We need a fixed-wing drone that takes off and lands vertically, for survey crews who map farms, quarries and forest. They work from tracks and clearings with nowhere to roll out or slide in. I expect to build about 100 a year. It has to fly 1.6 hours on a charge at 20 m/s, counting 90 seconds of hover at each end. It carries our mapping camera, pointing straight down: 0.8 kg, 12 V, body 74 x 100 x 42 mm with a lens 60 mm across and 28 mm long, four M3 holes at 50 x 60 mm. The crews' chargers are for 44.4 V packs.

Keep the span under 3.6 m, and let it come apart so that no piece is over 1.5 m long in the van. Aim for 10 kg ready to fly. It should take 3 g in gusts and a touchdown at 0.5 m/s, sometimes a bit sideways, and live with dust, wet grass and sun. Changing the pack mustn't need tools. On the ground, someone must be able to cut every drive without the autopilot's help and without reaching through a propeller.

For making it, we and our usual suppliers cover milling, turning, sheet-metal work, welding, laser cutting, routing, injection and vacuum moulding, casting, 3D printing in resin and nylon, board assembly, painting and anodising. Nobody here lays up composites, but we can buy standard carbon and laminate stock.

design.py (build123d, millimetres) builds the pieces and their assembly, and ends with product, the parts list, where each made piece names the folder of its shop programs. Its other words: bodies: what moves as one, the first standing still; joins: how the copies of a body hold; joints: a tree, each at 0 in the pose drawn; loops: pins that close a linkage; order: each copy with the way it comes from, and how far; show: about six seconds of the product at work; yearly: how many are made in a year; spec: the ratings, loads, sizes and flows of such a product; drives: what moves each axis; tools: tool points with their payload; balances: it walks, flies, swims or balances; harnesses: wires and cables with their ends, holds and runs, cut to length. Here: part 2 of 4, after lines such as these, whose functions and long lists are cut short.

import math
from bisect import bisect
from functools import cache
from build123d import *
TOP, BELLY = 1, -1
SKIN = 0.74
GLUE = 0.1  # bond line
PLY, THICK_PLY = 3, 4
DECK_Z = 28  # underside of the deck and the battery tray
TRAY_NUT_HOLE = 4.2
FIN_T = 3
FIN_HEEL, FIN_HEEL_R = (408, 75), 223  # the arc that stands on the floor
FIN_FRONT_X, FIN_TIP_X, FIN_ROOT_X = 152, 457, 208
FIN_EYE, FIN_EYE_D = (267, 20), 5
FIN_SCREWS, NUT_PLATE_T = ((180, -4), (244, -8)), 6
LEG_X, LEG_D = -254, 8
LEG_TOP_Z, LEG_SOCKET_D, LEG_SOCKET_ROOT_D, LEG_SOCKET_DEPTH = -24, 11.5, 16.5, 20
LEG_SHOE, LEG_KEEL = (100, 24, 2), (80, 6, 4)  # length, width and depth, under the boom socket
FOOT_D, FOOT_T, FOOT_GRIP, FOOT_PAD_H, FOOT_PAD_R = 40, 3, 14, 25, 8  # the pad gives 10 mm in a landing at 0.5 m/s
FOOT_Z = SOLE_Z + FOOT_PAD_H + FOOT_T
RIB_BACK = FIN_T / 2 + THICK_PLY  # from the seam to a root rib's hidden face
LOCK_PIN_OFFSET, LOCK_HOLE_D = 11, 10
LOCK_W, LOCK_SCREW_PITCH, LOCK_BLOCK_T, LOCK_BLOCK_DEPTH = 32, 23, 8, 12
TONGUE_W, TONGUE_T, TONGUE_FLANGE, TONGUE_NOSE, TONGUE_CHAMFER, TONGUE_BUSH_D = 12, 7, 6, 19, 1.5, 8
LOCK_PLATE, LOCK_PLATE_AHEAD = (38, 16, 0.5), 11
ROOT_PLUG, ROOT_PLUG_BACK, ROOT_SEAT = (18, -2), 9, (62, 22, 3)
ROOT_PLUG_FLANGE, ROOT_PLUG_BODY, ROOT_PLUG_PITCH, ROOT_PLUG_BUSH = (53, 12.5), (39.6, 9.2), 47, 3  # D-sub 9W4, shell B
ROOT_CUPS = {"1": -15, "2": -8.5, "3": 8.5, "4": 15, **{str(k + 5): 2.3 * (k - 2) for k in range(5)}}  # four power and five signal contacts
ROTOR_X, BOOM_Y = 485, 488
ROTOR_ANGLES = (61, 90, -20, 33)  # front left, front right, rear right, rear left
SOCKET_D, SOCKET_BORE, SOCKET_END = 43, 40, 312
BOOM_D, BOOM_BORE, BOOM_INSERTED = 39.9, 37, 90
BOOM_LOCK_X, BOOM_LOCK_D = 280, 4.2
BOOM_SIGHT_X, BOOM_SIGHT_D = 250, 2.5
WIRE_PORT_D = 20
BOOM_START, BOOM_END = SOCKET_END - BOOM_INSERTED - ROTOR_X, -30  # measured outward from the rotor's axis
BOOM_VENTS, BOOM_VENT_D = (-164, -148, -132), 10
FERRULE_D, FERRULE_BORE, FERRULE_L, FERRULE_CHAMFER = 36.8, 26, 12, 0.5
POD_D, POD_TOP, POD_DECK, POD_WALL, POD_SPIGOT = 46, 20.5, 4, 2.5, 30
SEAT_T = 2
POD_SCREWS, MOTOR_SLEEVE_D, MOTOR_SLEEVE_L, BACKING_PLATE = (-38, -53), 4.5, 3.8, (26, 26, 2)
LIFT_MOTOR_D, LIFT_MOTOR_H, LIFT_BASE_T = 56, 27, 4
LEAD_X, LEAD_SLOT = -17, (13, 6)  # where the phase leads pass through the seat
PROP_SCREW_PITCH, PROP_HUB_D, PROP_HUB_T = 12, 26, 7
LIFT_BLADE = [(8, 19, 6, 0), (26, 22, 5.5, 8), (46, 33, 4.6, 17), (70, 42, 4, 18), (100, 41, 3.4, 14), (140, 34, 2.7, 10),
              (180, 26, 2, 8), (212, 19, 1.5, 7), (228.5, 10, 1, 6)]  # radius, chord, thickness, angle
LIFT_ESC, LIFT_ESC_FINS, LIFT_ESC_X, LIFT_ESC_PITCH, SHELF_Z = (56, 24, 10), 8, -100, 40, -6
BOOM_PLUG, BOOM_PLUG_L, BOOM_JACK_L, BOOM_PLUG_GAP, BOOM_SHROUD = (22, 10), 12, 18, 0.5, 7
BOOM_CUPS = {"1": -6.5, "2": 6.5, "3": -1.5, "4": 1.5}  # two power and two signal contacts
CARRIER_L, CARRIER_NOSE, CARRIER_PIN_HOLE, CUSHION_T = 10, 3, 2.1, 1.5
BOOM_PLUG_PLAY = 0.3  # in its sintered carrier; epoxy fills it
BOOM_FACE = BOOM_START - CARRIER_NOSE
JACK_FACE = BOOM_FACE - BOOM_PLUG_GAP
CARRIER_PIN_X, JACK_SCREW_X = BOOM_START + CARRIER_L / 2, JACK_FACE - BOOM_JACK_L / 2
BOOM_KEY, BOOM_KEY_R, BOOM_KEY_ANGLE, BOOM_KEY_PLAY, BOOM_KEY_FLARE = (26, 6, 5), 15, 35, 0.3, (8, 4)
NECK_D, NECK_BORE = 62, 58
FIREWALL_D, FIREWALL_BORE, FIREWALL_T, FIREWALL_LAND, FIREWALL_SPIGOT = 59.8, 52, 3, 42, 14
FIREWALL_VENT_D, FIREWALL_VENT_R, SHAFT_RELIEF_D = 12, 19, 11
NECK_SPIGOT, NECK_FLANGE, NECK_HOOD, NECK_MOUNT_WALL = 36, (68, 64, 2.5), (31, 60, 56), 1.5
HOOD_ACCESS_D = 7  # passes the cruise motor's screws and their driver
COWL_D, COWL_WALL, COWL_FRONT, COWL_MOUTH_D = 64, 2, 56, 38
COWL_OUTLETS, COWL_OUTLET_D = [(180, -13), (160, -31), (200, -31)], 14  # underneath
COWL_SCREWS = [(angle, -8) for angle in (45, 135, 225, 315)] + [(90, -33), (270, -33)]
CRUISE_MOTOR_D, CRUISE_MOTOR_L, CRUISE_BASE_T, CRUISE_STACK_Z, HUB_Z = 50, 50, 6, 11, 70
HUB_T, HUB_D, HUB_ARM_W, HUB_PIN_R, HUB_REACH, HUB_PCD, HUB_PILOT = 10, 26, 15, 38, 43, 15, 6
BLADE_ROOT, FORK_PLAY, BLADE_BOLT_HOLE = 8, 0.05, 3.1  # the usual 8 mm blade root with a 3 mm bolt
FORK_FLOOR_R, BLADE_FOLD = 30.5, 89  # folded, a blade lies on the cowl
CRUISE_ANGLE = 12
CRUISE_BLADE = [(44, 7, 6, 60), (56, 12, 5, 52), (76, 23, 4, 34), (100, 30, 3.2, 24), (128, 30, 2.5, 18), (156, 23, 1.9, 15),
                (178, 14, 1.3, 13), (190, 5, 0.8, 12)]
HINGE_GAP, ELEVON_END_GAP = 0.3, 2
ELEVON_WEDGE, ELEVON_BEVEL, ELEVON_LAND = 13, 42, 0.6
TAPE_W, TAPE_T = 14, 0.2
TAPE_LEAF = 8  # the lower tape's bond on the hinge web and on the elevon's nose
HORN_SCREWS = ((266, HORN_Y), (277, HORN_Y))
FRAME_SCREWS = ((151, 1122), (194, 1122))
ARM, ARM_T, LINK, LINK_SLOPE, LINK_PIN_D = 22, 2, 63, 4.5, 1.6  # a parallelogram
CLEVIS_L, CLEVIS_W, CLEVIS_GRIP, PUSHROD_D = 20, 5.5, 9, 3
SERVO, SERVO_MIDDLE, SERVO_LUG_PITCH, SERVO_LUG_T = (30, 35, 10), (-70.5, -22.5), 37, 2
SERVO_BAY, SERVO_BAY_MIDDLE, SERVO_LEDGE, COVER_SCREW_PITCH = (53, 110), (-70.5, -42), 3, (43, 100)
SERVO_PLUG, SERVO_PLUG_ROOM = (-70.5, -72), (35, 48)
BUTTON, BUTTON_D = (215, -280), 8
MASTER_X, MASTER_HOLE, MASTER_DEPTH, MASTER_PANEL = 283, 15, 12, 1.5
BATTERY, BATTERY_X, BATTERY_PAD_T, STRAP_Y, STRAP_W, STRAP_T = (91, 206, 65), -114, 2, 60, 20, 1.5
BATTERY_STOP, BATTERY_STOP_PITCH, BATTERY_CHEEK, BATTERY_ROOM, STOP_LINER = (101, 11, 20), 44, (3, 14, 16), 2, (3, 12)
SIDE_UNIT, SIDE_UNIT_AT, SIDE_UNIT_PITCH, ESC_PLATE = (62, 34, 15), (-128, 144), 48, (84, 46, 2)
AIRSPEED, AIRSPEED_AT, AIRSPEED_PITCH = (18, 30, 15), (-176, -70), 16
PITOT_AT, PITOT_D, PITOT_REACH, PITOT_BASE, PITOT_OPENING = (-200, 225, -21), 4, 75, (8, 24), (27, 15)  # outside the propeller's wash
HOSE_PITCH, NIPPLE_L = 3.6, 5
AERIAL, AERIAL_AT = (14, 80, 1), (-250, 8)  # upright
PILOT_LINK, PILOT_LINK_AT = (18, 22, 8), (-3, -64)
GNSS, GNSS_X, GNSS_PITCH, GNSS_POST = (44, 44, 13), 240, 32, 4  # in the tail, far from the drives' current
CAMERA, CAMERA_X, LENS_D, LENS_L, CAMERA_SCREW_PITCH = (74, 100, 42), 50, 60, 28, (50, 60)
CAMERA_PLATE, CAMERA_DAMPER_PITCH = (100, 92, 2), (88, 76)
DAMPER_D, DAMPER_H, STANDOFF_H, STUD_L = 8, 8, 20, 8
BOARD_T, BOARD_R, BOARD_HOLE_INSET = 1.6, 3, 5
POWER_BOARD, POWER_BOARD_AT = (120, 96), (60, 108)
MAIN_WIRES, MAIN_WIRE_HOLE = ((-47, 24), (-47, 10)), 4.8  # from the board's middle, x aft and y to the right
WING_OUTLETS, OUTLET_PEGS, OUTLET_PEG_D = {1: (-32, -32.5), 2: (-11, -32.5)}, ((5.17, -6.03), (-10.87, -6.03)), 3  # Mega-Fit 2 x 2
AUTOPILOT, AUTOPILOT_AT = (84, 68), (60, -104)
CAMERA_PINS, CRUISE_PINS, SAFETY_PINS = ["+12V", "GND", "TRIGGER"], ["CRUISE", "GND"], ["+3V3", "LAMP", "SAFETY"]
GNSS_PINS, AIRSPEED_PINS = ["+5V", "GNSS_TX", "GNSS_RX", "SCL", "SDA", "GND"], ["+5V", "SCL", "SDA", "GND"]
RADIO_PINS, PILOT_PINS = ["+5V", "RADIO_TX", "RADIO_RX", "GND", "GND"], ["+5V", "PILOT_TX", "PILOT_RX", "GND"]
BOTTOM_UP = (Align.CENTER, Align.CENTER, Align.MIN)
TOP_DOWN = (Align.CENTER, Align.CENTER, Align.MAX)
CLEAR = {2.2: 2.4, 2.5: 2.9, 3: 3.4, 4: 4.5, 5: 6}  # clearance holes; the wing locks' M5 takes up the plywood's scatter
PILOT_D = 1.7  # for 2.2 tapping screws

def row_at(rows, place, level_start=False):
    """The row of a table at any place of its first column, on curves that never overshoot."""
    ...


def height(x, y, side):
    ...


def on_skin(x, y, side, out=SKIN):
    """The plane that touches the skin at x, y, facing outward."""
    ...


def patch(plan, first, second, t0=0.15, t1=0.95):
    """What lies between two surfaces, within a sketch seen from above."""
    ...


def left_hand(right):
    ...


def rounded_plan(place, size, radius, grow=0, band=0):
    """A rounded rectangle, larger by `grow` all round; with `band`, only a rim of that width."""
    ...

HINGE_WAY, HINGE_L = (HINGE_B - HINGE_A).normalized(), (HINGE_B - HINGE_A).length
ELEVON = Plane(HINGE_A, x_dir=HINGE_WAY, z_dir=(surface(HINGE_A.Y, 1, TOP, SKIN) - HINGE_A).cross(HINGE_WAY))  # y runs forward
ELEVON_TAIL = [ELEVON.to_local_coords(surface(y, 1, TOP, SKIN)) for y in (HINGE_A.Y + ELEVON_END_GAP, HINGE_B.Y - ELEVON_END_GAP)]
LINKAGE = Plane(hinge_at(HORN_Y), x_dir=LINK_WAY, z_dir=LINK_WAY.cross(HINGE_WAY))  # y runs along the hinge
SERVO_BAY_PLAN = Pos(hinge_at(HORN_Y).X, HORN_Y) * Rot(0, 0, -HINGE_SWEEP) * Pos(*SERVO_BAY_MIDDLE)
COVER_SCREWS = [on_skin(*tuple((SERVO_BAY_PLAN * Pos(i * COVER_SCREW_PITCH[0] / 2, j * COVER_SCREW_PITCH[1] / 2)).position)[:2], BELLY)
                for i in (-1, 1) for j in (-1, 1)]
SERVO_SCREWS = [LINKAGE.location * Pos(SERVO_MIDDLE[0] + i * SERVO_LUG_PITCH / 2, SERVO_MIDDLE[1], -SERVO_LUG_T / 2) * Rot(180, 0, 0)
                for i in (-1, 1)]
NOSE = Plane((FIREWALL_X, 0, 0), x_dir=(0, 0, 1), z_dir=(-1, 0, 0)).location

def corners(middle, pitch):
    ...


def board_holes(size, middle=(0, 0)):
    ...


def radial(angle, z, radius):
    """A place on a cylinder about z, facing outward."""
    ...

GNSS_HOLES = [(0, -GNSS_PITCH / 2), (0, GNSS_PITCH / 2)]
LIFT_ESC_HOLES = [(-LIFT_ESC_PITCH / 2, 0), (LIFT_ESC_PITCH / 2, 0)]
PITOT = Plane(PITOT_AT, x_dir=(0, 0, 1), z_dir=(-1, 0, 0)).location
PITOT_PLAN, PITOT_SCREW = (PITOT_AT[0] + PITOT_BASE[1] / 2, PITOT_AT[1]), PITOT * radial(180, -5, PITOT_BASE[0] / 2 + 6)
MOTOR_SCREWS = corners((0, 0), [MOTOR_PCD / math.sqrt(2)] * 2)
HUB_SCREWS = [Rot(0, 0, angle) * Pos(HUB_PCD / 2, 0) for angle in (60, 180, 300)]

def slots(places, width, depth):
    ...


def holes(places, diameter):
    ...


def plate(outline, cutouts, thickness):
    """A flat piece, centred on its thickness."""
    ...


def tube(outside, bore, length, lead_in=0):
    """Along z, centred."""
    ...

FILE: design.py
def make_boom_socket():
    with BuildPart() as socket:
        with BuildSketch(Plane.YZ):
            Circle(SOCKET_D / 2)
            Circle(SOCKET_BORE / 2, mode=Mode.SUBTRACT)
        extrude(amount=SOCKET_END, both=True)
        with Locations((-BOOM_LOCK_X, 0, SOCKET_D / 2), (BOOM_LOCK_X, 0, SOCKET_D / 2)):
            Hole(BOOM_LOCK_D / 2, 5)
        with Locations((-BOOM_SIGHT_X, 0, SOCKET_D / 2), (BOOM_SIGHT_X, 0, SOCKET_D / 2)):
            Hole(BOOM_SIGHT_D / 2, 5)
        with Locations(*[(i * (ROTOR_X + JACK_SCREW_X), 0, -SOCKET_D / 2) for i in (-1, 1)]):
            Hole(CLEAR[2.2] / 2, 5)
        with Locations(Plane.XZ.offset(SOCKET_D / 2)):
            Hole(WIRE_PORT_D / 2, 10)
    return socket.part


def make_port_bush():
    """Lines the wires' way through the inner boom rib into the socket, which it clocks and sets lengthwise."""
    with BuildPart() as bush:
        Cylinder((WIRE_PORT_D - GLUE) / 2, 14, align=BOTTOM_UP)
        chamfer(bush.edges().group_by(Axis.Z)[-1], 0.5)
        Cylinder(WIRE_PORT_D / 2 + 2.5, 1.5, align=TOP_DOWN)
        Hole(WIRE_PORT_D / 2 - 1.3)
    return bush.part


# ================================================================ wing locks, fins, legs
def make_lock_tongue():
    """The seam lies at y = 0; the flange sits behind one rib, and the tongue reaches through both."""
    with BuildPart() as tongue:
        with BuildSketch():
            with Locations((0, -RIB_BACK)):
                Rectangle(TONGUE_W, RIB_BACK + TONGUE_NOSE, align=(Align.CENTER, Align.MIN))
            fillet(vertices().group_by(Axis.Y)[-1], 4)
            with Locations((0, -RIB_BACK - TONGUE_FLANGE / 2)):
                RectangleRounded(LOCK_W, TONGUE_FLANGE, 1)
            with Locations((-TONGUE_W / 2, 2.2 - RIB_BACK), (TONGUE_W / 2, 2.2 - RIB_BACK)):
                Circle(2.2, mode=Mode.SUBTRACT)  # cutter reliefs
        extrude(amount=-TONGUE_T)
        with BuildSketch(Plane.YZ):
            with Locations((TONGUE_NOSE, 0), (TONGUE_NOSE, -TONGUE_T)):
                RegularPolygon(TONGUE_CHAMFER, 4)
        extrude(amount=TONGUE_W, both=True, mode=Mode.SUBTRACT)  # lead-in
        with Locations((0, LOCK_PIN_OFFSET)):
            Hole(TONGUE_BUSH_D / 2)
        with Locations(*[Plane((i * LOCK_SCREW_PITCH / 2, -RIB_BACK, -TONGUE_T / 2), z_dir=(0, 1, 0)) for i in (-1, 1)]):
            Hole(1.5)
    return tongue.part


def make_tongue_bush():
    """The lock screw's steel thread; it can be renewed with the wing off."""
    return tube(TONGUE_BUSH_D, 5, TONGUE_T - 0.5)


def make_lock_block():
    with BuildPart() as block:
        with BuildSketch():
            with Locations((0, RIB_BACK + LOCK_BLOCK_DEPTH / 2)):
                RectangleRounded(LOCK_W, LOCK_BLOCK_DEPTH, 1)
        extrude(amount=LOCK_BLOCK_T)
        with Locations((0, LOCK_PIN_OFFSET)):
            Hole(CLEAR[5] / 2)
        with Locations(*[Plane((i * LOCK_SCREW_PITCH / 2, RIB_BACK, LOCK_BLOCK_T / 2), z_dir=(0, -1, 0)) for i in (-1, 1)]):
            Hole(1.5)
    return block.part


def make_lock_plate():
    return plate(rounded_plan((0, 0), LOCK_PLATE[:2], 3), [holes([(LOCK_PLATE_AHEAD, 0)], LOCK_HOLE_D)], LOCK_PLATE[2])


def d_shape(size, grow=0):
    """A connector's section, narrower at the top, so that it mates one way only."""
    with BuildSketch() as shape:
        Trapezoid(size[0] + 2 * grow, size[1] + 2 * grow, 80)
        fillet(shape.vertices(), 2.5 + grow)
    return shape.sketch


def connector_half(size, length, shroud, cups, male):
    """The body lies at -z. The plug's shroud stands round its pins; the socket's chamfered nose enters it before they touch."""
    with BuildPart() as half:
        extrude(d_shape(size, 0 if male else -0.7), amount=shroud)
        if male:
            extrude(d_shape(size, -0.6), amount=shroud, mode=Mode.SUBTRACT)
        else:
            chamfer(half.edges().group_by(Axis.Z)[-1], 0.8)
        extrude(d_shape(size), amount=-length)
        with BuildSketch():
            for place in cups.values():
                with Locations((place, 0)):
                    Circle((1.8 if abs(place) > 6 else 0.5) + (0 if male else 0.1))
        extrude(amount=shroud - 1 if male else shroud, mode=Mode.ADD if male else Mode.SUBTRACT)
    return half.part


def root_connector(male):
    """The seam lies at y = 0, the solder cups at +y. The flange floats 0.8 on its two riveted bushes, drawn fast"""
    shell = connector_half(ROOT_PLUG_BODY, 2.2 + ROOT_PLUG_BACK, 6.2, ROOT_CUPS, male)
    face = Plane.XZ.offset(2.2 - RIB_BACK)
    with BuildPart() as half:
        add(face.location * shell)
        with BuildSketch(face):
            RectangleRounded(*ROOT_PLUG_FLANGE, 1)
        extrude(amount=-1)
        with Locations(Plane.XZ.offset(-RIB_BACK)), GridLocations(ROOT_PLUG_PITCH, 0, 2, 1):
            Cylinder(2.7, ROOT_PLUG_BUSH, align=BOTTOM_UP)
            Hole(1.35, 5)
    return half.part


def make_connector_seat():
    """Bonded behind a rib. Its connector is screwed to it through the rib's window, and comes out that way."""
    return plate(rounded_plan((0, 0), ROOT_SEAT[:2], 4),
                 [rounded_plan((0, 0), ROOT_PLUG_BODY, 2, 0.7), holes([(i * ROOT_PLUG_PITCH / 2, 0) for i in (-1, 1)], 2.5)], ROOT_SEAT[2])


def make_root_plug():
    return root_connector(True)


def make_root_socket():
    return root_connector(False)


def make_fin():
    tip, heel, root = ((x, FIN_HEEL[1] - math.sqrt(FIN_HEEL_R ** 2 - (x - FIN_HEEL[0]) ** 2)) for x in (FIN_TIP_X, FIN_HEEL[0], FIN_ROOT_X))
    with BuildSketch() as outline:
        with BuildLine():
            Polyline(tip, (353, 41), (182, 19), (FIN_FRONT_X, 24), (FIN_FRONT_X, root[1]), root)
            ThreePointArc(root, heel, tip)
        make_face()
        fillet(outline.vertices().sort_by(Axis.Y)[-1], 42)
        fillet(outline.vertices().sort_by(Axis.X)[-1], 2)
    return plate(outline.sketch, [holes(FIN_SCREWS, CLEAR[4]), holes([FIN_EYE], FIN_EYE_D)], FIN_T)


def make_fin_nut_plate():
    first, second = (Vector(place) for place in FIN_SCREWS)
    with BuildSketch() as outline:
        SlotCenterPoint((first + second) / 2, second, 12)
    return plate(outline.sketch, [holes(FIN_SCREWS, 4)], NUT_PLATE_T)


def make_leg_socket():
    """The shoe is bonded under the boom socket with toughened epoxy. The keel spreads the leg's load along it, and the jack screw clamps its tail."""
    (length, width, thickness), (keel_l, keel_w, keel_h) = LEG_SHOE, LEG_KEEL
    radius = SOCKET_D / 2 + thickness
    with BuildPart() as socket:
        with BuildSketch(Plane.YZ):
            Circle(radius)
            Rectangle(width, SOCKET_D, align=(Align.CENTER, Align.MAX), mode=Mode.INTERSECT)
        extrude(amount=length / 2, both=True)
        with BuildSketch(Plane.XZ):
            Polygon((-keel_l / 2, 0.5 - radius), (0, -radius - keel_h), (keel_l / 2, 0.5 - radius), align=None)
        extrude(amount=keel_w / 2, both=True)
        with Locations((0, 0, LEG_TOP_Z - LEG_SOCKET_DEPTH)):
            Cone(LEG_SOCKET_D / 2, LEG_SOCKET_ROOT_D / 2, LEG_SOCKET_DEPTH + 3, align=BOTTOM_UP)
        Cylinder(SOCKET_D / 2 + GLUE / 2, length, rotation=(0, -90, 0), mode=Mode.SUBTRACT)
        with Locations((-ROTOR_X - JACK_SCREW_X - LEG_X, 0, -radius)):
            Hole(CLEAR[2.2] / 2, 5)
        with Locations((0, 0, LEG_TOP_Z)):
            Cylinder(LEG_D / 2 + GLUE / 2, LEG_SOCKET_DEPTH, align=TOP_DOWN, mode=Mode.SUBTRACT)
    return socket.part


def make_leg():
    return tube(LEG_D, 0, LEG_TOP_Z - FOOT_Z)


def make_foot():
    """The leg ends on z = 0; the dish spreads its load over the pad."""
    with BuildPart() as foot:
        with BuildSketch(Plane.XZ):
            Polygon((0, -FOOT_T), (FOOT_D / 2, -FOOT_T), (FOOT_D / 2, 1.5 - FOOT_T), (LEG_D / 2 + 3, 2), (LEG_D / 2 + 2, FOOT_GRIP), (0, FOOT_GRIP), align=None)
        revolve(axis=Axis.Z)
        with Locations((0, 0, FOOT_GRIP)):
            CounterSinkHole((LEG_D + GLUE) / 2, LEG_D / 2 + 0.6, FOOT_GRIP, 90)
    return foot.part


def make_foot_pad():
    with BuildPart() as pad:
        Cylinder(FOOT_D / 2, FOOT_PAD_H, align=BOTTOM_UP)
        fillet(pad.edges().group_by(Axis.Z)[0], FOOT_PAD_R)
    return pad.part


# ================================================================ boom: the rotor's axis is z, and x points away from the wing
def make_boom_tube():
    with BuildPart() as boom:
        with BuildSketch(Plane.YZ.offset(BOOM_START)):
            Circle(BOOM_D / 2)
            Circle(BOOM_BORE / 2, mode=Mode.SUBTRACT)
        extrude(amount=BOOM_END - BOOM_START)
        with Locations((BOOM_LOCK_X - ROTOR_X, 0, BOOM_D / 2)):
            Hole(BOOM_LOCK_D / 2, 5)
        with Locations(*[(x, 0, -BOOM_D / 2) for x in BOOM_VENTS]):
            Hole(BOOM_VENT_D / 2, 5)
        with Locations(*[(x, 0, -BOOM_D / 2) for x in POD_SCREWS]):
            Hole(CLEAR[3] / 2, 5)
        with Locations((CARRIER_PIN_X, 0, -BOOM_D / 2)):
            Hole(CARRIER_PIN_HOLE / 2, 5)
    return boom.part


def make_ferrule():
    """Keeps the tube round under the lock screw, and gives it its thread."""
    with BuildPart() as ferrule:
        Cylinder(FERRULE_D / 2, FERRULE_L)
        chamfer(ferrule.edges().group_by(Axis.Z)[-1], FERRULE_CHAMFER)
        Hole(FERRULE_BORE / 2)
        with Locations(radial(180, 0, FERRULE_D / 2)):
            Hole(2, 10)
    return ferrule.part


def make_motor_pod():
    """The rounded boom end; its spigot is screwed in the tube and runs on as the controller's shelf."""
    spigot_r, shelf_end = BOOM_BORE / 2 - 0.2, LIFT_ESC_X - LIFT_ESC[0] / 2
    with BuildPart() as pod:
        with BuildSketch(Plane.XZ):
            with Locations((0, POD_TOP)):
                Rectangle(POD_D / 2, 2 * POD_TOP, align=(Align.MIN, Align.MAX))
            fillet(vertices().group_by(Axis.X)[-1].sort_by(Axis.Y)[0], 15)
        revolve(axis=Axis.Z)
        with BuildSketch(Plane.YZ):
            Circle(BOOM_D / 2)
        extrude(amount=BOOM_END)
        Sphere(BOOM_D / 2 - 0.1)
        with BuildSketch(Plane.YZ.offset(BOOM_END)):
            Circle(spigot_r)
        extrude(amount=-POD_SPIGOT)
        chamfer(pod.edges().group_by(Axis.X)[0], 0.8)
        with BuildSketch(Plane.YZ.offset(6)):
            Circle(spigot_r - POD_WALL)
        extrude(amount=shelf_end, mode=Mode.SUBTRACT)
        with BuildSketch(Plane.XZ):
            with Locations((0, POD_TOP - POD_DECK)):
                Rectangle(POD_D / 2 - POD_WALL, 2 * POD_TOP - POD_DECK - POD_WALL, align=(Align.MIN, Align.MAX))
            fillet(vertices().group_by(Axis.X)[-1].sort_by(Axis.Y)[0], 15 - POD_WALL)
        revolve(axis=Axis.Z, mode=Mode.SUBTRACT)
        with BuildSketch(Plane.YZ.offset(shelf_end)):
            with Locations((0, SHELF_Z - 1)):
                Rectangle(31, 2)
        extrude(amount=BOOM_END - POD_SPIGOT / 2 - shelf_end)
        with Locations((BOOM_END - POD_SPIGOT / 2, 0, SHELF_Z - 1)):
            Box(POD_SPIGOT - 1, 9, 10, align=TOP_DOWN)
        with Locations(*[(x, 0, -spigot_r) for x in POD_SCREWS]):
            Hole(2, 7)  # for M3 inserts
        with Locations((LIFT_ESC_X, 0, SHELF_Z)), Locations(*LIFT_ESC_HOLES):
            Hole(CLEAR[3] / 2, 3)
        with BuildSketch(Plane.XY.offset(POD_TOP)):
            with Locations((LEAD_X, 0)):
                SlotOverall(LEAD_SLOT[0] + 2, LEAD_SLOT[1] + 2, rotation=90)
        extrude(amount=SEAT_T - 0.3)  # lines the seat's slot as a grommet
        extrude(Pos(0, 0, POD_TOP) * seat_holes(MOTOR_SLEEVE_D + 0.3), amount=POD_DECK + 3, both=True, mode=Mode.SUBTRACT)
        extrude(holes(MOTOR_SCREWS, 8), amount=-POD_D, mode=Mode.SUBTRACT)  # for the driver and the cooling air
    return pod.part


def seat_holes(screw_hole, relief=0):
    with BuildSketch() as cut:
        add(holes(MOTOR_SCREWS, screw_hole))
        Circle(SHAFT_RELIEF_D / 2)
        with Locations((LEAD_X, 0)):
            SlotOverall(LEAD_SLOT[0] + relief, LEAD_SLOT[1] + relief, rotation=90)
    return cut.sketch


def make_motor_seat():
    """Its notch goes round the pod's grommet."""
    return plate(holes([(0, 0)], POD_D), [seat_holes(CLEAR[3], 2.6), slots([(-POD_D / 2, 0)], 10, 12)], SEAT_T)


def make_motor_sleeve():
    """A little shorter than the pod's deck: it limits the squeeze, and keeps the screw tight."""
    return tube(MOTOR_SLEEVE_D, 3.2, MOTOR_SLEEVE_L)


def make_backing_plate():
    """The motor screws squeeze the pod's deck between this plate and the seat."""
    return plate(rounded_plan((0, 0), BACKING_PLATE[:2], 4), [holes(MOTOR_SCREWS, CLEAR[3]), holes([(0, 0)], SHAFT_RELIEF_D)], BACKING_PLATE[2])


def key_plane(hand):
    """The key stands to one side on clockwise booms (hand 1) and to the other on anticlockwise ones, so neither enters the other's socket."""
    return Plane(Rot(hand * BOOM_KEY_ANGLE, 0, 0) * Pos(0, 0, BOOM_KEY_R))


def plug_carrier(hand):
    """Its face lies at x = 0. The chamfered nose bears on the tube's end, a pin clocks it, and the key finds the roll 11 before the plug meets."""
    length, width, depth = BOOM_KEY
    with BuildPart() as carrier:
        with Locations(Plane.YZ):
            Cylinder(BOOM_D / 2 - 0.2, CARRIER_NOSE, align=BOTTOM_UP)
            Cylinder(BOOM_BORE / 2 - GLUE, CARRIER_NOSE + CARRIER_L, align=BOTTOM_UP)
        chamfer(carrier.edges().group_by(Axis.X)[0], 1.5)
        chamfer(carrier.edges().group_by(Axis.X)[-1], 0.6)
        with BuildSketch(Plane.YZ):
            add([d_shape(BOOM_PLUG, BOOM_PLUG_PLAY / 2), holes([(-8, -11), (8, -11), (hand * 5, 11.5)], 7)])
        extrude(amount=CARRIER_NOSE + CARRIER_L, mode=Mode.SUBTRACT)
        with BuildSketch(key_plane(hand)):
            Rectangle(length, width, align=(Align.MAX, Align.CENTER))
            chamfer(vertices().group_by(Axis.X)[0], 1.5)
        extrude(amount=depth / 2, both=True)
        with Locations((CARRIER_PIN_X - BOOM_FACE, 0, -BOOM_D / 2)):
            Hole(CARRIER_PIN_HOLE / 2, 6.2)
    return carrier.part


def jack_carrier(hand):
    """Its face lies at x = 0, with a flared slot for the key. One screw through the socket sets its depth and roll; without it, it draws out."""
    side, (flare_l, flare_w) = BOOM_KEY[1] / 2 + BOOM_KEY_PLAY, BOOM_KEY_FLARE
    flank = [(0, side + flare_w), (-flare_l, side), (-BOOM_JACK_L, side)]
    with BuildPart() as carrier:
        with Locations(Plane.YZ):
            Cylinder(SOCKET_BORE / 2 - 0.15, BOOM_JACK_L, align=TOP_DOWN)
        chamfer(carrier.edges().filter_by(GeomType.CIRCLE), 0.6)
        with BuildSketch(Plane.YZ):
            add([d_shape(BOOM_PLUG, CUSHION_T), holes([(-7.5, -12), (7.5, -12)], 8)])
        extrude(amount=-BOOM_JACK_L, mode=Mode.SUBTRACT)
        with BuildSketch(key_plane(hand).offset(-BOOM_KEY[2] / 2 - 0.5)):
            Polygon(*flank, *[(x, -y) for x, y in flank[::-1]], align=None)
        extrude(amount=10, mode=Mode.SUBTRACT)
        with Locations((JACK_SCREW_X - JACK_FACE, 0, -SOCKET_BORE / 2)):
            Hole(PILOT_D / 2, 9.5)
    return carrier.part


def make_plug_carrier():
    return plug_carrier(1)


def make_anticlockwise_plug_carrier():
    return plug_carrier(-1)


def make_jack_carrier():
    return jack_carrier(1)


def make_anticlockwise_jack_carrier():
    return jack_carrier(-1)


def make_jack_cushion():
    """Lets the jack follow the plug's shroud."""
    with BuildPart() as cushion:
        with BuildSketch(Plane.YZ.offset(-BOOM_JACK_L)):
            add(d_shape(BOOM_PLUG, CUSHION_T))
            add(d_shape(BOOM_PLUG), mode=Mode.SUBTRACT)
        extrude(amount=CARRIER_L)
    return cushion.part


def make_boom_plug():
    half = connector_half(BOOM_PLUG, BOOM_PLUG_L, BOOM_SHROUD, BOOM_CUPS, True)
    with BuildPart() as plug:
        add(Rot(0, 0, 180) * Plane.YZ.location * half)
    return plug.part


def make_boom_jack():
    half = connector_half(BOOM_PLUG, BOOM_JACK_L - BOOM_SHROUD, BOOM_SHROUD, BOOM_CUPS, False)
    with BuildPart() as jack:
        add(Plane.YZ.offset(-BOOM_SHROUD).location * half)
    return jack.part


def make_lift_motor_base():
    with BuildPart() as base:
        with BuildSketch():
            Circle(22)
            with PolarLocations(22, 4):
                Circle(8.5, mode=Mode.SUBTRACT)
            add(holes(MOTOR_SCREWS, 3), mode=Mode.SUBTRACT)
        extrude(amount=LIFT_BASE_T)
        Cylinder(10, LIFT_MOTOR_H - 6, align=BOTTOM_UP)  # bearing tube
        Hole(5.05)
    return base.part


def make_lift_motor_windings():
    with BuildPart() as stator:
        with Locations((0, 0, 14)):
            Cylinder(25, 10)
            Cylinder(23.5, 16)
            Hole(10)
            with PolarLocations(21, 24, 7.5):
                Box(12, 1, 20, mode=Mode.SUBTRACT)
    return stator.part


def make_lift_motor_bell():
    with BuildPart() as bell:
        with Locations((0, 0, LIFT_MOTOR_H - 1)):
            Cylinder(LIFT_MOTOR_D / 2, 20, align=TOP_DOWN)
        chamfer(bell.edges().group_by(Axis.Z)[-1], 1.2)
        with Locations((0, 0, LIFT_MOTOR_H - 3)):
            Cylinder(25.3, 20, align=TOP_DOWN, mode=Mode.SUBTRACT)
        with BuildSketch(Plane.XY.offset(LIFT_MOTOR_H)) as windows:
            Circle(24.5)
            Circle(12, mode=Mode.SUBTRACT)
            with PolarLocations(18, 6):
                Rectangle(16, 4, mode=Mode.SUBTRACT)
            fillet(windows.vertices(), 1.5)
        extrude(amount=-4, mode=Mode.SUBTRACT)
        with Locations((0, 0, LIFT_MOTOR_H)):
            Cylinder(9, 5.5, align=TOP_DOWN)
            Cylinder(5, LIFT_MOTOR_H - 0.5, align=TOP_DOWN)  # shaft with its two bearings
            Cylinder(2, 5, align=BOTTOM_UP)
            with GridLocations(0, PROP_SCREW_PITCH, 1, 2):
                Hole(1.5, 5.4)
    return bell.part


def blade_sections(rows):
    """Sections of a blade along x that turns anticlockwise about z."""
    back = [(0.4, 0), (0.32, 0.38), (0.05, 0.58), (-0.3, 0.38), (-0.6, 0)]
    front = [(-0.6, 0), (-0.3, -0.22), (0.05, -0.42), (0.32, -0.3), (0.4, 0)]
    faces = []
    for k in range(25):
        r = rows[0][0] + (rows[-1][0] - rows[0][0]) * k / 24
        chord, thickness, angle = row_at(rows, r)
        faces.append(Face(Wire([Edge.make_spline([Vector(r, u * chord, v * thickness).rotate(Axis.X, angle) for u, v in half],
                                                 parameters=list(range(5))) for half in (back, front)])))
    return faces


@cache
def make_anticlockwise_propeller():
    with BuildPart() as propeller:
        blade = loft(blade_sections(LIFT_BLADE))
        add(blade.rotate(Axis.Z, 180))
        Cylinder(PROP_HUB_D / 2, 3 * PROP_HUB_T, mode=Mode.SUBTRACT)
        Cylinder(PROP_HUB_D / 2, PROP_HUB_T)
        Hole(2.02)
        with GridLocations(0, PROP_SCREW_PITCH, 1, 2):
            Hole(1.6)
    return propeller.part


def make_clockwise_propeller():
    return left_hand(make_anticlockwise_propeller())


def make_propeller_washer():
    return plate(holes([(0, 0)], 21), [holes([(0, -PROP_SCREW_PITCH / 2), (0, PROP_SCREW_PITCH / 2)], CLEAR[3])], 1)


# ================================================================ cruise drive
def make_firewall():
    with BuildPart() as firewall:
        Cylinder(FIREWALL_D / 2, FIREWALL_LAND, align=TOP_DOWN)
        Cylinder(NECK_BORE / 2 - GLUE, FIREWALL_LAND + FIREWALL_SPIGOT, align=TOP_DOWN)
        chamfer(firewall.edges().group_by(Axis.Z)[0], 0.5)
        with Locations((0, 0, -FIREWALL_T)):
            Cylinder(FIREWALL_BORE / 2, 60, align=TOP_DOWN, mode=Mode.SUBTRACT)
        Hole(SHAFT_RELIEF_D / 2)
        with Locations(*MOTOR_SCREWS):
            Hole(CLEAR[3] / 2)
        with PolarLocations(FIREWALL_VENT_R, 4):
            Hole(FIREWALL_VENT_D / 2)
        with Locations(*[radial(angle, z, FIREWALL_D / 2) for angle, z in COWL_SCREWS]):
            Hole(1.5, 6)
        with Locations(*[radial(angle, z, FIREWALL_D / 2) for angle, z in COWL_OUTLETS]):
            Hole(COWL_OUTLET_D / 2, 8)
    return firewall.part


def make_neck_mount():
    """The neck sits on the spigot and stops on the flange, behind the nose bulkhead at x = 0.
    The hood ties it to the battery tray, and turns the air and spray that come down the neck toward a drain."""
    wall, (depth, width, drop) = NECK_MOUNT_WALL, NECK_HOOD
    with BuildPart() as mount:
        with Locations(Plane.YZ):
            Cylinder(NECK_BORE / 2 - GLUE, NECK_SPIGOT, align=TOP_DOWN)
        chamfer(mount.edges().group_by(Axis.X)[0], 0.6)
        with Locations((0, 0, DECK_Z)):
            Box(NECK_FLANGE[2], *NECK_FLANGE[:2], align=(Align.MIN, Align.CENTER, Align.MAX))
            Box(depth, width, drop, align=(Align.MIN, Align.CENTER, Align.MAX))
        with Locations((NECK_FLANGE[2], 0, DECK_Z - wall)):
            Box(depth - NECK_FLANGE[2] - wall, width - 2 * wall, drop, align=(Align.MIN, Align.CENTER, Align.MAX), mode=Mode.SUBTRACT)
        with Locations(Plane.YZ):
            Cylinder(NECK_BORE / 2 - GLUE - wall, NECK_SPIGOT, align=TOP_DOWN, mode=Mode.SUBTRACT)
            Hole(NECK_BORE / 2 - 4, NECK_FLANGE[2])
        with BuildSketch(Plane.XZ):
            with Locations((11.5, -5)):
                RectangleRounded(16, 34, 6)
        extrude(amount=width, both=True, mode=Mode.SUBTRACT)  # for the motor's leads and the hoses
        with Locations(Plane.YZ.offset(depth)), Locations(*MOTOR_SCREWS):
            Hole(HOOD_ACCESS_D / 2, wall)  # with the pack out, a long driver reaches the motor's screws
    return mount.part


def make_cowl():
    with BuildPart() as cowl:
        with BuildSketch(Plane.XZ):
            for wall, mode in ((0, Mode.ADD), (COWL_WALL, Mode.SUBTRACT)):
                RectangleRounded(COWL_D - 2 * wall, 2 * (COWL_FRONT - wall), 12 - wall, mode=mode)
            with Locations((COWL_MOUTH_D / 2, -FIREWALL_LAND)):
                Rectangle(COWL_D, 2 * COWL_FRONT, align=Align.MIN, mode=Mode.INTERSECT)
        revolve(axis=Axis.Z)
        with Locations(*[radial(angle, z, COWL_D / 2) for angle, z in COWL_SCREWS]):
            Hole(CLEAR[3] / 2, 4)
        with Locations(*[radial(angle, z, COWL_D / 2) for angle, z in COWL_OUTLETS]):
            Hole(COWL_OUTLET_D / 2, 6)
    return cowl.part


def make_cruise_motor_stator():
    """Its base is a cross, which leaves the firewall's vents open to the air from between the teeth and from round the can."""
    with BuildPart() as stator:
        with BuildSketch():
            Circle(CRUISE_MOTOR_D / 2 - 1)
            with PolarLocations(FIREWALL_VENT_R + 3, 4):
                Circle(FIREWALL_VENT_D / 2 + 3.5, mode=Mode.SUBTRACT)
            add(holes(MOTOR_SCREWS, 3), mode=Mode.SUBTRACT)
        extrude(amount=CRUISE_BASE_T)
        Cylinder(9, CRUISE_MOTOR_L - 6, align=BOTTOM_UP)  # bearing tube
        with Locations((0, 0, CRUISE_STACK_Z)):
            Cylinder(20.5, 30, align=BOTTOM_UP)
            with PolarLocations(18, 12, 15):
                Box(10, 2, 30, align=BOTTOM_UP, mode=Mode.SUBTRACT)
        Hole(HUB_PILOT / 2 + 0.05)
    return stator.part


def make_cruise_motor_rotor():
    with BuildPart() as rotor:
        with Locations((0, 0, CRUISE_MOTOR_L)):
            Cylinder(CRUISE_MOTOR_D / 2, CRUISE_MOTOR_L - CRUISE_BASE_T - 1, align=TOP_DOWN)
        chamfer(rotor.edges().group_by(Axis.Z)[-1], 2)
        Cylinder(21, CRUISE_MOTOR_L - 4, align=BOTTOM_UP, mode=Mode.SUBTRACT)
        with PolarLocations(16.5, 6):
            Hole(3.5, 60)
        with Locations((0, 0, HUB_Z)):
            Cylinder(11, HUB_Z - CRUISE_MOTOR_L, align=TOP_DOWN)
            Cylinder(HUB_PILOT / 2, HUB_Z - 0.5, align=TOP_DOWN)
            Cylinder(HUB_PILOT / 2 - 0.02, HUB_T - 1, align=BOTTOM_UP)
            with Locations(*HUB_SCREWS):
                Hole(1.5, 8)
    return rotor.part

def make_propeller_hub():
    with BuildPart() as hub:
        with BuildSketch() as star:
            Circle(HUB_D / 2)
            with PolarLocations(HUB_REACH / 2, 3):
                Rectangle(HUB_REACH, 9)
            fillet([v for v in star.vertices() if abs(math.hypot(v.X, v.Y) - HUB_D / 2) < 0.1], 4)
            with PolarLocations(HUB_REACH - 9, 3):
                Rectangle(18, HUB_ARM_W)
            fillet([v for v in star.vertices() if abs(math.hypot(v.X, v.Y) - math.hypot(HUB_REACH - 18, 4.5)) < 0.1], 2.2)
            with PolarLocations(HUB_REACH, 3):
                RectangleRounded(2 * (HUB_REACH - FORK_FLOOR_R), BLADE_ROOT + FORK_PLAY, 2.2, mode=Mode.SUBTRACT)
        extrude(amount=HUB_T)
        Hole(HUB_PILOT / 2)
        with Locations(*HUB_SCREWS):
            Hole(CLEAR[3] / 2)
        with PolarLocations(HUB_PIN_R, 3):
            with Locations(Pos(0, 0, HUB_T / 2) * Rot(90, 0, 0)):
                Hole(BLADE_BOLT_HOLE / 2, HUB_ARM_W)
    return hub.part


def make_cruise_blade():
    with BuildPart() as blade:
        loft(blade_sections(CRUISE_BLADE))
        with BuildSketch(Plane.XZ):
            with Locations((HUB_PIN_R + 3, 0)):
                SlotOverall(16, HUB_T)
            with Locations((HUB_PIN_R, 0)):
                Circle(BLADE_BOLT_HOLE / 2, mode=Mode.SUBTRACT)
        extrude(amount=BLADE_ROOT / 2, both=True)
        with Locations((FORK_FLOOR_R + FORK_PLAY, 0, HUB_T / 2)):
            Box(6, 3.4, 3, align=(Align.MIN, Align.CENTER, Align.MAX))  # the heel stops it open, on the fork's floor
    return blade.part


# ================================================================ elevon and its drive
def elevon_section(x):
    """Corners (y, z) of the elevon at x along its hinge: top front, top rear, lower rear, heel, end of the nose's land."""
    a, b = ELEVON_TAIL
    tail = a.Y + (b.Y - a.Y) * (x - a.X) / (b.X - a.X)
    wedge, bevel = math.tan(math.radians(ELEVON_WEDGE)), math.tan(math.radians(ELEVON_BEVEL))
    drop = (2 * SKIN - ELEVON_LAND - (tail + HINGE_GAP) * wedge) / (1 + wedge * bevel)
    return [(-HINGE_GAP, 0), (tail, 0), (tail, -2 * SKIN), (-HINGE_GAP - drop * bevel, -ELEVON_LAND - drop), (-HINGE_GAP, -ELEVON_LAND)]


HORN_HOLES = [tuple(ELEVON.to_local_coords(Vector(x, y, height(x, y, TOP))))[:2] for x, y in HORN_SCREWS]
HORN_EYE, HORN_EYE_D = ELEVON.to_local_coords(LINKAGE.from_local_coords((0, 0, -ARM))), LINK_PIN_D + 0.2
ELEVON_PLAN = [(ELEVON_END_GAP, -HINGE_GAP), *[(p.X, p.Y) for p in ELEVON_TAIL], (HINGE_L - ELEVON_END_GAP, -HINGE_GAP)]


@cache
def make_right_elevon():
    with BuildPart() as elevon:
        for x in (-20, HINGE_L + 30):
            with BuildSketch(Plane.YZ.offset(x)):
                Polygon(*elevon_section(x), align=None)
        loft(ruled=True)
        for a, b in (ELEVON_PLAN[:2], ELEVON_PLAN[2:]):
            split(bisect_by=Plane(a, z_dir=(a[1] - b[1], b[0] - a[0], 0)))
        with Locations(*HORN_HOLES):
            Hole(CLEAR[2.2] / 2)
    return elevon.part


def make_left_elevon():
    return left_hand(make_right_elevon())


@cache
def make_right_horn():
    """Drawn in the elevon's frame; its eye hangs straight below the hinge."""
    eye = HORN_EYE
    with BuildPart() as horn:
        with BuildSketch(Plane.YZ.offset(eye.X)):
            with Locations((eye.Y, eye.Z)):
                Circle(3)
            Polygon((eye.Y + 2, eye.Z + 2), (-11, -8), (-30, -5), (-30, -12), (eye.Y - 1, eye.Z - 2.7), align=None)
            with Locations((eye.Y, eye.Z)):
                Circle(HORN_EYE_D / 2 - 0.01, mode=Mode.SUBTRACT)  # sintered tight, then drilled out
        extrude(amount=ARM_T / 2, both=True)
        with BuildSketch():
            add(holes(HORN_HOLES, 5.5))
            with Locations(*[(eye.X, y) for x, y in HORN_HOLES]):
                Rectangle(5, 3, align=(Align.MIN, Align.CENTER))
        extrude(amount=-17)
        with Locations(*HORN_HOLES):
            Hole(PILOT_D / 2)
        a, b, c = (Vector(x, *elevon_section(x)[k]) for x, k in ((0, 2), (0, 3), (HINGE_L, 2)))
        split(bisect_by=Plane(a, z_dir=(b - a).cross(c - a)))
    return horn.part


def make_left_horn():
    return left_hand(make_right_horn())


def make_hinge_tape():
    """One tape on top; a second runs up the hinge web, sticks to the first in the gap, which it fills, and runs down the elevon's nose."""
    down_web = Vector(-ELEVON.y_dir.Z, -ELEVON.z_dir.Z)
    down_nose = Vector(0, -1).rotate(Axis.Z, -ELEVON_BEVEL)
    web_end, nose_end = Vector(HINGE_GAP, 0) + down_web * TAPE_LEAF, Vector(-HINGE_GAP, -ELEVON_LAND) + down_nose * TAPE_LEAF
    with BuildPart() as tape:
        with BuildSketch(Plane.YZ):
            Rectangle(TAPE_W, TAPE_T, align=(Align.CENTER, Align.MIN))
            Polygon((-HINGE_GAP, 0), (-HINGE_GAP, -ELEVON_LAND), nose_end, nose_end + down_nose.rotate(Axis.Z, 90) * TAPE_T, (0, -ELEVON_LAND),
                    web_end + down_web.rotate(Axis.Z, -90) * TAPE_T, web_end, (HINGE_GAP, 0), align=None)
        extrude(amount=HINGE_L / 2 - 4, both=True)
    return tape.part


@cache
def make_right_servo_frame():
    with BuildPart() as frame:
        add(patch(rounded_plan(SERVO_BAY_PLAN, SERVO_BAY, 4, SERVO_LEDGE), (TOP, -GLUE), (BELLY, -GLUE)))
        with Locations(LINKAGE):
            with Locations((SERVO_MIDDLE[0], SERVO_MIDDLE[1] + 2.5)):
                Box(SERVO[0] + 0.6, SERVO[1] + 17, 60, mode=Mode.SUBTRACT)
            with Locations((*SERVO_MIDDLE, SERVO_LUG_T / 2)):
                Box(SERVO_LUG_PITCH + 9, 30, 20, align=TOP_DOWN, mode=Mode.SUBTRACT)  # up to the lugs' seats
            with Locations((-LINK, 0, 0)):
                Box(24, 5, 30, align=TOP_DOWN, mode=Mode.SUBTRACT)  # the arm's swing
            with Locations(SERVO_PLUG):
                Box(*SERVO_PLUG_ROOM, 60, mode=Mode.SUBTRACT)  # fingers reach the plug here, with the cover off
                with Locations((0, 2)):
                    Box(SERVO_BAY[0] - 4, SERVO_PLUG_ROOM[1] - 14, 60, mode=Mode.SUBTRACT)
                Box(24, SERVO_PLUG_ROOM[1] + 12, 10, mode=Mode.SUBTRACT)  # the leads' way
        with Locations(*COVER_SCREWS, *SERVO_SCREWS, *[on_skin(x, y, TOP) for x, y in FRAME_SCREWS]):
            Cylinder(PILOT_D / 2, 8, align=TOP_DOWN, mode=Mode.SUBTRACT)
    return frame.part


def make_left_servo_frame():
    return left_hand(make_right_servo_frame())


@cache
def make_right_servo_cover():
    with BuildPart() as cover:
        add(patch(rounded_plan(SERVO_BAY_PLAN, SERVO_BAY, 4, -0.4), (BELLY, SKIN), (BELLY, -GLUE)))
        with Locations(LINKAGE.location * Pos(-LINK, 0, 0)):
            Box(22, 4, 60, mode=Mode.SUBTRACT)
        with Locations(*COVER_SCREWS):
            Hole(CLEAR[2.2] / 2, 3)
    return cover.part


def make_left_servo_cover():
    return left_hand(make_right_servo_cover())


def make_servo_case():
    """The output's axis is y; the lugs lie in its middle plane."""
    middle = (SERVO_MIDDLE[0] + LINK, SERVO_MIDDLE[1])
    with BuildPart() as case:
        extrude(rounded_plan(middle, SERVO[:2], 1), amount=SERVO[2] / 2, both=True)
        with BuildSketch():
            with Locations(middle):
                SlotOverall(SERVO_LUG_PITCH + 6, 6)
                with GridLocations(SERVO_LUG_PITCH, 0, 2, 1):
                    Circle(CLEAR[2.2] / 2, mode=Mode.SUBTRACT)
        extrude(amount=SERVO_LUG_T / 2, both=True)
        Cylinder(2.55, 24, rotation=(90, 0, 0), mode=Mode.SUBTRACT)
    return case.part


def make_servo_arm():
    """The output shaft with the arm on its 25-tooth spline."""
    with BuildPart() as arm:
        with BuildSketch(Plane.XZ):
            Circle(4.4)
            with Locations((0, -ARM / 2)):
                SlotCenterToCenter(ARM, 4.6, rotation=90)
            with Locations((0, -ARM)):
                Circle(LINK_PIN_D / 2 + 0.03, mode=Mode.SUBTRACT)
        extrude(amount=ARM_T / 2, both=True)
        for radius, length in ((4, 4.8), (2.5, 11.8)):
            with BuildSketch(Plane.XZ):
                Circle(radius)
            extrude(amount=length)
    return arm.part


def make_clevis():
    with BuildPart() as clevis:
        with BuildSketch(Plane.XZ):
            with Locations((CLEVIS_L / 2 - 1.25, 0)):
                RectangleRounded(CLEVIS_L + 2.5, 5, 1)
            Circle(LINK_PIN_D / 2, mode=Mode.SUBTRACT)
        extrude(amount=CLEVIS_W / 2, both=True)
        Box(16, ARM_T + 0.3, 6, mode=Mode.SUBTRACT)
        with Locations(Plane.YZ.offset(CLEVIS_L)):
            Hole(PUSHROD_D / 2 + 0.03, CLEVIS_GRIP)
    return clevis.part


def make_clevis_pin():
    return tube(LINK_PIN_D, 0, CLEVIS_W)


def make_pushrod():
    return tube(PUSHROD_D, 0, LINK - 2 * (CLEVIS_L - CLEVIS_GRIP))


# ================================================================ equipment
def case(size, tapped=(), pins=(), facing=(1, 0), drilled=()):
    """A bought unit's housing: its mounting face lies at z = 0 with M3 holes, and it hangs below. One side has a JST GH socket."""
    with BuildPart() as unit:
        Box(*size, align=TOP_DOWN)
        fillet(unit.edges().filter_by(Axis.Z), 2.5)
        chamfer(unit.edges().group_by(Axis.Z)[0], 1)
        if tapped:
            with Locations(*tapped):
                Hole(1.5, 6)
        if drilled:
            with Locations(*drilled):
                Hole(CLEAR[3] / 2)
        if pins:
            with Locations(Plane((facing[0] * size[0] / 2, facing[1] * size[1] / 2, -size[2] / 2), x_dir=(0, 0, 1), z_dir=facing)):
                Box(4.4, 1.25 * len(pins) + 1.5, 6.4, mode=Mode.SUBTRACT)
    return unit.part


SIDE_UNIT_HOLES = [(-SIDE_UNIT_PITCH / 2, 0), (SIDE_UNIT_PITCH / 2, 0)]
AIRSPEED_HOLES = [(0, -AIRSPEED_PITCH / 2), (0, AIRSPEED_PITCH / 2)]
CAMERA_HOLES = corners((0, 0), CAMERA_SCREW_PITCH)


def make_lift_controller():
    """The rotor's wash sucks at the boom's vents, and draws air from the pod along these fins."""
    with BuildPart() as controller:
        add(case(LIFT_ESC, LIFT_ESC_HOLES))
        with Locations((0, 0, -LIFT_ESC[2])), GridLocations(0, 4, 1, 6):
            Box(LIFT_ESC[0] - 6, 1.2, LIFT_ESC_FINS, align=TOP_DOWN)
    return controller.part


def make_cruise_controller():
    with BuildPart() as controller:
        add(case(SIDE_UNIT, drilled=SIDE_UNIT_HOLES))
        with Locations((0, 0, -SIDE_UNIT[2])):
            with GridLocations(0, 4, 1, 7):
                Box(SIDE_UNIT[0], 2, 4, mode=Mode.SUBTRACT)  # cooling fins
            with Locations(*SIDE_UNIT_HOLES):
                Cylinder(3.5, 4, mode=Mode.SUBTRACT)
    return controller.part


def make_radio():
    return case(SIDE_UNIT, pins=RADIO_PINS, drilled=SIDE_UNIT_HOLES)


def make_airspeed_sensor():
    with BuildPart() as sensor:
        add(case(AIRSPEED, pins=AIRSPEED_PINS, facing=(0, -1), drilled=AIRSPEED_HOLES))
        with Locations((0, 0, -AIRSPEED[2])), GridLocations(HOSE_PITCH, 0, 2, 1):
            Cylinder(1, NIPPLE_L, align=TOP_DOWN)
            Hole(0.5, NIPPLE_L)
    return sensor.part


def make_pilot_receiver():
    return case(PILOT_LINK)


def make_satellite_receiver():
    return case(GNSS, GNSS_HOLES, GNSS_PINS, facing=(-1, 0))


def make_aerial():
    return plate(rounded_plan((0, 0), AERIAL[:2], 2), [], AERIAL[2])


def make_camera():
    with BuildPart() as camera:
        add(case(CAMERA, CAMERA_HOLES, CAMERA_PINS))
        with Locations((0, 0, -CAMERA[2])):
            Cylinder(LENS_D / 2, LENS_L, align=TOP_DOWN)
        chamfer(camera.edges().group_by(Axis.Z)[0], 2)
        with Locations((0, 0, -CAMERA[2] - LENS_L)):
            CounterSinkHole(12, 22, 4, 150)
    return camera.part


def make_camera_plate():
    return plate(rounded_plan((0, 0), CAMERA_PLATE[:2], 6), [
        holes(CAMERA_HOLES + corners((0, 0), CAMERA_DAMPER_PITCH), CLEAR[3]), rounded_plan((0, 0), (36, 66), 8)], CAMERA_PLATE[2])


def make_controller_plate():
    return plate(rounded_plan((0, 0), ESC_PLATE[:2], 4), [holes(SIDE_UNIT_HOLES, CLEAR[3])], ESC_PLATE[2])


def make_battery():
    with BuildPart() as pack:
        Box(*BATTERY, align=TOP_DOWN)
        fillet(pack.edges(), 4)
    return pack.part


def make_battery_stop():
    """A fence with two cheeks that cradles the pack's end; the pack lies at -y."""
    length, depth, drop = BATTERY_STOP
    with BuildPart() as stop:
        with BuildSketch(Plane.YZ):
            Polygon((-depth / 2, 0), (-depth / 2, 6 - drop), (2 - depth / 2, -drop), (4 - depth / 2, -drop), (depth / 2, -8), (depth / 2, 0), align=None)
        extrude(amount=length / 2, both=True)
        with Locations(*[(i * BATTERY_STOP_PITCH, 4, -2) for i in (-1, 0, 1)]):
            Box(BATTERY_STOP_PITCH - 8, depth, drop, align=TOP_DOWN, mode=Mode.SUBTRACT)
        with Locations(*[(i * (length - BATTERY_CHEEK[0]) / 2, 2 - (depth + BATTERY_CHEEK[1]) / 2) for i in (-1, 1)]):
            Box(*BATTERY_CHEEK, align=TOP_DOWN)
        with GridLocations(BATTERY_STOP_PITCH, 0, 2, 1):
            Hole(PILOT_D / 2, 8)
    return stop.part


def make_stop_liner():
    """Foam along a stop's fence and cheeks, at its free thickness: it takes up the packs' scatter."""
    thickness, width = STOP_LINER
    inside = BATTERY_STOP[0] - 2 * BATTERY_CHEEK[0]
    with BuildPart() as liner:
        with BuildSketch(Plane.XY.offset(-BATTERY_PAD_T)):
            with Locations((0, -BATTERY_STOP[1] / 2)):
                Rectangle(inside, width, align=(Align.CENTER, Align.MAX))
                with Locations((0, -thickness)):
                    Rectangle(inside - 2 * thickness, width, align=(Align.CENTER, Align.MAX), mode=Mode.SUBTRACT)
        extrude(amount=-width)
    return liner.part


def make_battery_pad():
    return plate(rounded_plan((0, 0), (BATTERY[0] - 20, 50), 4), [], BATTERY_PAD_T)


def make_battery_strap():
    """A loop round the pack and through the tray; z = 0 is the tray's top."""
    depth = PLY + BATTERY_PAD_T + BATTERY[2]
    with BuildPart() as strap:
        with BuildSketch(Plane.XZ):
            add(rounded_plan((0, -depth / 2), (BATTERY[0], depth), 4, STRAP_T, STRAP_T))
        extrude(amount=STRAP_W / 2, both=True)
    return strap.part


def board(size):
    with BuildPart() as bare:
        extrude(rounded_plan((0, 0), size, BOARD_R), amount=BOARD_T)
        with Locations(*board_holes(size)):
            Hole(1.6)
    return bare.part


def make_power_board():
    """It hangs face down, so its own y runs to the left."""
    with BuildPart() as bare:
        add(board(POWER_BOARD))
        with Locations(*[(x, -y) for x, y in MAIN_WIRES]):
            Hole(MAIN_WIRE_HOLE / 2)
        with Locations(*[(x + u, -y - v) for x, y in WING_OUTLETS.values() for u, v in OUTLET_PEGS]):
            Hole(OUTLET_PEG_D / 2)
    return bare.part


def make_autopilot_board():
    return board(AUTOPILOT)


def make_pitot_tube():
    """Points along z. Total pressure enters at the tip and static pressure by four side holes; each has its own bore and nipple."""
    base_d, base_l = PITOT_BASE
    with BuildPart() as probe:
        Cylinder(PITOT_D / 2, PITOT_REACH, align=BOTTOM_UP)
        fillet(probe.edges().group_by(Axis.Z)[-1], 1.2)
        Cylinder(base_d / 2, base_l, align=TOP_DOWN)
        chamfer(probe.edges().group_by(Axis.Z)[0], 0.5)
        with Locations((0, 0, -base_l)), GridLocations(HOSE_PITCH, 0, 2, 1):
            Cylinder(1, NIPPLE_L, align=TOP_DOWN)
        with Locations((0, 0, PITOT_REACH - 4 * PITOT_D)):
            Cylinder(1.5, PITOT_REACH - 10, align=TOP_DOWN, mode=Mode.SUBTRACT)
            Cylinder(0.9, PITOT_REACH - 10, align=TOP_DOWN)
        with Locations(*[radial(angle, PITOT_REACH - 5 * PITOT_D, PITOT_D / 2) for angle in (45, 135, 225, 315)]):
            Hole(0.4, 0.8)
        with Locations((0, 0, 6 - base_l)):
            Cylinder(0.6, PITOT_REACH + base_l, align=BOTTOM_UP, mode=Mode.SUBTRACT)
            Box(2.5, 1.4, 2, align=(Align.MIN, Align.CENTER, Align.CENTER), mode=Mode.SUBTRACT)
        with Locations((HOSE_PITCH / 2, 0, 6 - base_l), (-HOSE_PITCH / 2, 0, -2)):
            Cylinder(0.6, base_l + NIPPLE_L, align=TOP_DOWN, mode=Mode.SUBTRACT)
    return probe.part


def make_pitot_block():
    """Fills its opening in the belly. The hoses are drawn out through its bore and pushed on; the probe then goes in, and a set screw holds it."""
    with BuildPart() as block:
        add(patch(rounded_plan((PITOT_PLAN[0] + 5, PITOT_PLAN[1]), PITOT_OPENING, 1, 5), (BELLY, -GLUE), (BELLY, -2), 0.08, 0.5))
        add(patch(rounded_plan(PITOT_PLAN, PITOT_OPENING, 3.5, -0.4), (BELLY, SKIN), (BELLY, -1), 0.08, 0.5))
        with Locations(PITOT_SCREW):
            Cylinder(4, 7, align=TOP_DOWN)
        with Locations(PITOT):
            Cylinder(PITOT_BASE[0] / 2 + 1.8, PITOT_BASE[1], align=TOP_DOWN)
            Hole(PITOT_BASE[0] / 2 + GLUE, 40)
        with Locations(PITOT_SCREW):
            Hole(2, 8)  # for an M3 insert
    return block.part


def make_master_switch():
    """The bezel lies on z = 0; two sprung wings catch behind the panel."""
    radius = MASTER_HOLE / 2 - 0.15
    wing = [(radius + 0.7, -MASTER_PANEL), (radius - 0.4, 1 - MASTER_DEPTH)]
    with BuildPart() as switch:
        Cylinder(MASTER_HOLE / 2 + 1, 1.5, align=BOTTOM_UP)
        Cylinder(radius, MASTER_DEPTH, align=TOP_DOWN)
        with BuildSketch(Plane.XZ):
            Polygon(*[(-x, z) for x, z in wing], *wing[::-1], align=None)
        extrude(amount=2, both=True)
        Hole(MASTER_HOLE / 2 - 1.5, 3)
    return switch.part


def make_master_rocker():
    with BuildPart() as rocker:
        with Locations((0, 0, -3)):
            Cylinder(MASTER_HOLE / 2 - 1.5, 8, align=BOTTOM_UP)
        split(bisect_by=Plane(Pos(0, 0, 3) * Rot(0, 12, 0)), keep=Keep.BOTTOM)
    return rocker.part


def make_safety_switch():
    """The bezel lies on z = 0."""
    with BuildPart() as switch:
        Cylinder(BUTTON_D / 2 + 1.5, 1, align=BOTTOM_UP)
        Cylinder(BUTTON_D / 2, 12, align=TOP_DOWN)
        Hole(BUTTON_D / 2 - 0.8, 4)
    return switch.part


def make_safety_button():
    with BuildPart() as button:
        with Locations((0, 0, -4)):
            Cylinder(BUTTON_D / 2 - 0.8, 7, align=BOTTOM_UP)
        fillet(button.edges().group_by(Axis.Z)[-1], 1.5)
    return button.part


def make_damper():
    """Stud on top, tapped hole below."""
    with BuildPart() as damper:
        Cylinder(DAMPER_D / 2, DAMPER_H, align=TOP_DOWN)
        Cylinder(1.5, STUD_L, align=BOTTOM_UP)
        with Locations((0, 0, -DAMPER_H)):
            Hole(1.5, 4)
    return damper.part


def make_gel_mount():
    """On four of these the autopilot rings near 40 Hz, at less than half of the rotors' speed."""
    with BuildPart() as mount:
        add(make_damper())
        with Locations((0, 0, -DAMPER_H / 2 + 0.5)):
            Torus(DAMPER_D / 2 + 1, 2.6, mode=Mode.SUBTRACT)
    return mount.part


def make_standoff():
    with BuildPart() as standoff:
        with BuildSketch():
            RegularPolygon(2.75, 6, major_radius=False)
        extrude(amount=-STANDOFF_H)
        Cylinder(1.5, STUD_L, align=BOTTOM_UP)
        with Locations((0, 0, -STANDOFF_H)):
            Hole(1.5, 8)
    return standoff.part


# ================================================================ fasteners
def screw(d, length, head_d, head_h, edge, key):
    with BuildPart() as part:
        Cylinder(head_d / 2, head_h, align=BOTTOM_UP)
        fillet(part.edges().group_by(Axis.Z)[-1], edge)
        Cylinder(d / 2, length, align=TOP_DOWN)
        with BuildSketch(Plane.XY.offset(head_h)):
            RegularPolygon(key / 2, 6, major_radius=False)
        extrude(amount=-0.6 * head_h, mode=Mode.SUBTRACT)
    return part.part


def make_cap_screw(d, length):  # ISO 4762
    return screw(d, length, 1.5 * d + 1, d, d / 10, {3: 2.5, 5: 4}[d])


def make_button_screw(d, length):  # ISO 7380
    return screw(d, length, 1.9 * d, 0.55 * d, 0.47 * d, {2.5: 1.5, 3: 2, 4: 2.5}[d])


def make_tapping_screw(length):
    return screw(2.2, length, 4.2, 1.8, 0.8, 1.5)


def make_set_screw():  # ISO 4026 M3 x 6
    with BuildPart() as part:
        Cylinder(1.5, 6, align=TOP_DOWN)
        with BuildSketch():
            RegularPolygon(0.75, 6, major_radius=False)
        extrude(amount=-2, mode=Mode.SUBTRACT)
    return part.part


def make_thumb_screw():  # DIN 653 M4 x 8
    with BuildPart() as part:
        with BuildSketch():
            Circle(8)
            with PolarLocations(8, 24):
                RegularPolygon(0.5, 4, mode=Mode.SUBTRACT)
        extrude(amount=3.5)
        Cylinder(2, 8, align=TOP_DOWN)
    return part.part


def make_lock_nut():  # ISO 10511 M3
    with BuildPart() as nut:
        with BuildSketch():
            RegularPolygon(2.75, 6, major_radius=False)
        extrude(amount=2.4)
        Cylinder(2.6, 4, align=BOTTOM_UP)
        Hole(1.5)
    return nut.part


def make_insert(d, length):
    with BuildPart() as insert:
        Cylinder(d / 2 + 0.5, length, align=TOP_DOWN)
        Hole(d / 2)
    return insert.part


def make_carrier_pin():  # ISO 2338 2 x 6
    with BuildPart() as pin:
        Cylinder(1, 6, align=BOTTOM_UP)
    return pin.part


def make_tray_nut():
    """The body lies on z = 0; the screw draws the knurled shank into the sheet."""
    with BuildPart() as nut:
        Cylinder(2.8, 1.5, align=BOTTOM_UP)
        Cylinder(TRAY_NUT_HOLE / 2 + 0.02, 1.5, align=TOP_DOWN)  # the knurl stands 4.7 across
        Hole(1.5)
    return nut.part


def make_tie_mount():
    """The wires run along x."""
    with BuildPart() as mount:
        extrude(rounded_plan((0, 0), (13, 13), 1), amount=1)
        Box(8, 5, 4, align=BOTTOM_UP)
        with Locations((0, 0, 1)):
            Box(4, 5, 1.8, align=BOTTOM_UP, mode=Mode.SUBTRACT)
    return mount.part


# ================================================================ where the copies sit
FLIP = Rot(180, 0, 0)


def across(place, flat=False):
    """The left-hand place of a piece that is symmetric about its XZ plane, or mirrored in it; a flat one is turned over instead."""
    plane = place if isinstance(place, Plane) else Plane(place)
    origin, x_dir, z_dir = (Vector(v.X, -v.Y, v.Z) for v in (plane.origin, plane.x_dir, plane.z_dir))
    return Plane(origin, x_dir=x_dir, z_dir=-z_dir if flat else z_dir).location


def both(*places, flat=False):
    """Right-hand places, with their left-hand ones before them."""
    return [across(place, flat) for place in places] + [place.location if isinstance(place, Plane) else place for place in places]


def spanwise(place, y):
    """At x, z and y, with the piece's z toward the right tip."""
    return Pos(place[0], y, place[1]) * Rot(-90, 0, 0)


def on_deck(places, rise=0):
    return [Pos(x, y, DECK_Z + rise) for x, y in places]


BOOMS = [Pos(i * ROTOR_X, j * BOOM_Y) * Rot(0, 0, 90 - 90 * i) for i, j in ((-1, -1), (-1, 1), (1, 1), (1, -1))]
MOTORS = [boom * Pos(0, 0, POD_TOP + SEAT_T) for boom in BOOMS]
BELLS = [Pos(motor.position) * Rot(0, 0, angle) for motor, angle in zip(MOTORS, ROTOR_ANGLES)]
PROPELLERS = [bell * Pos(0, 0, LIFT_MOTOR_H + PROP_HUB_T / 2) for bell in BELLS]
HUB = NOSE * Pos(0, 0, HUB_Z) * Rot(0, 0, CRUISE_ANGLE)
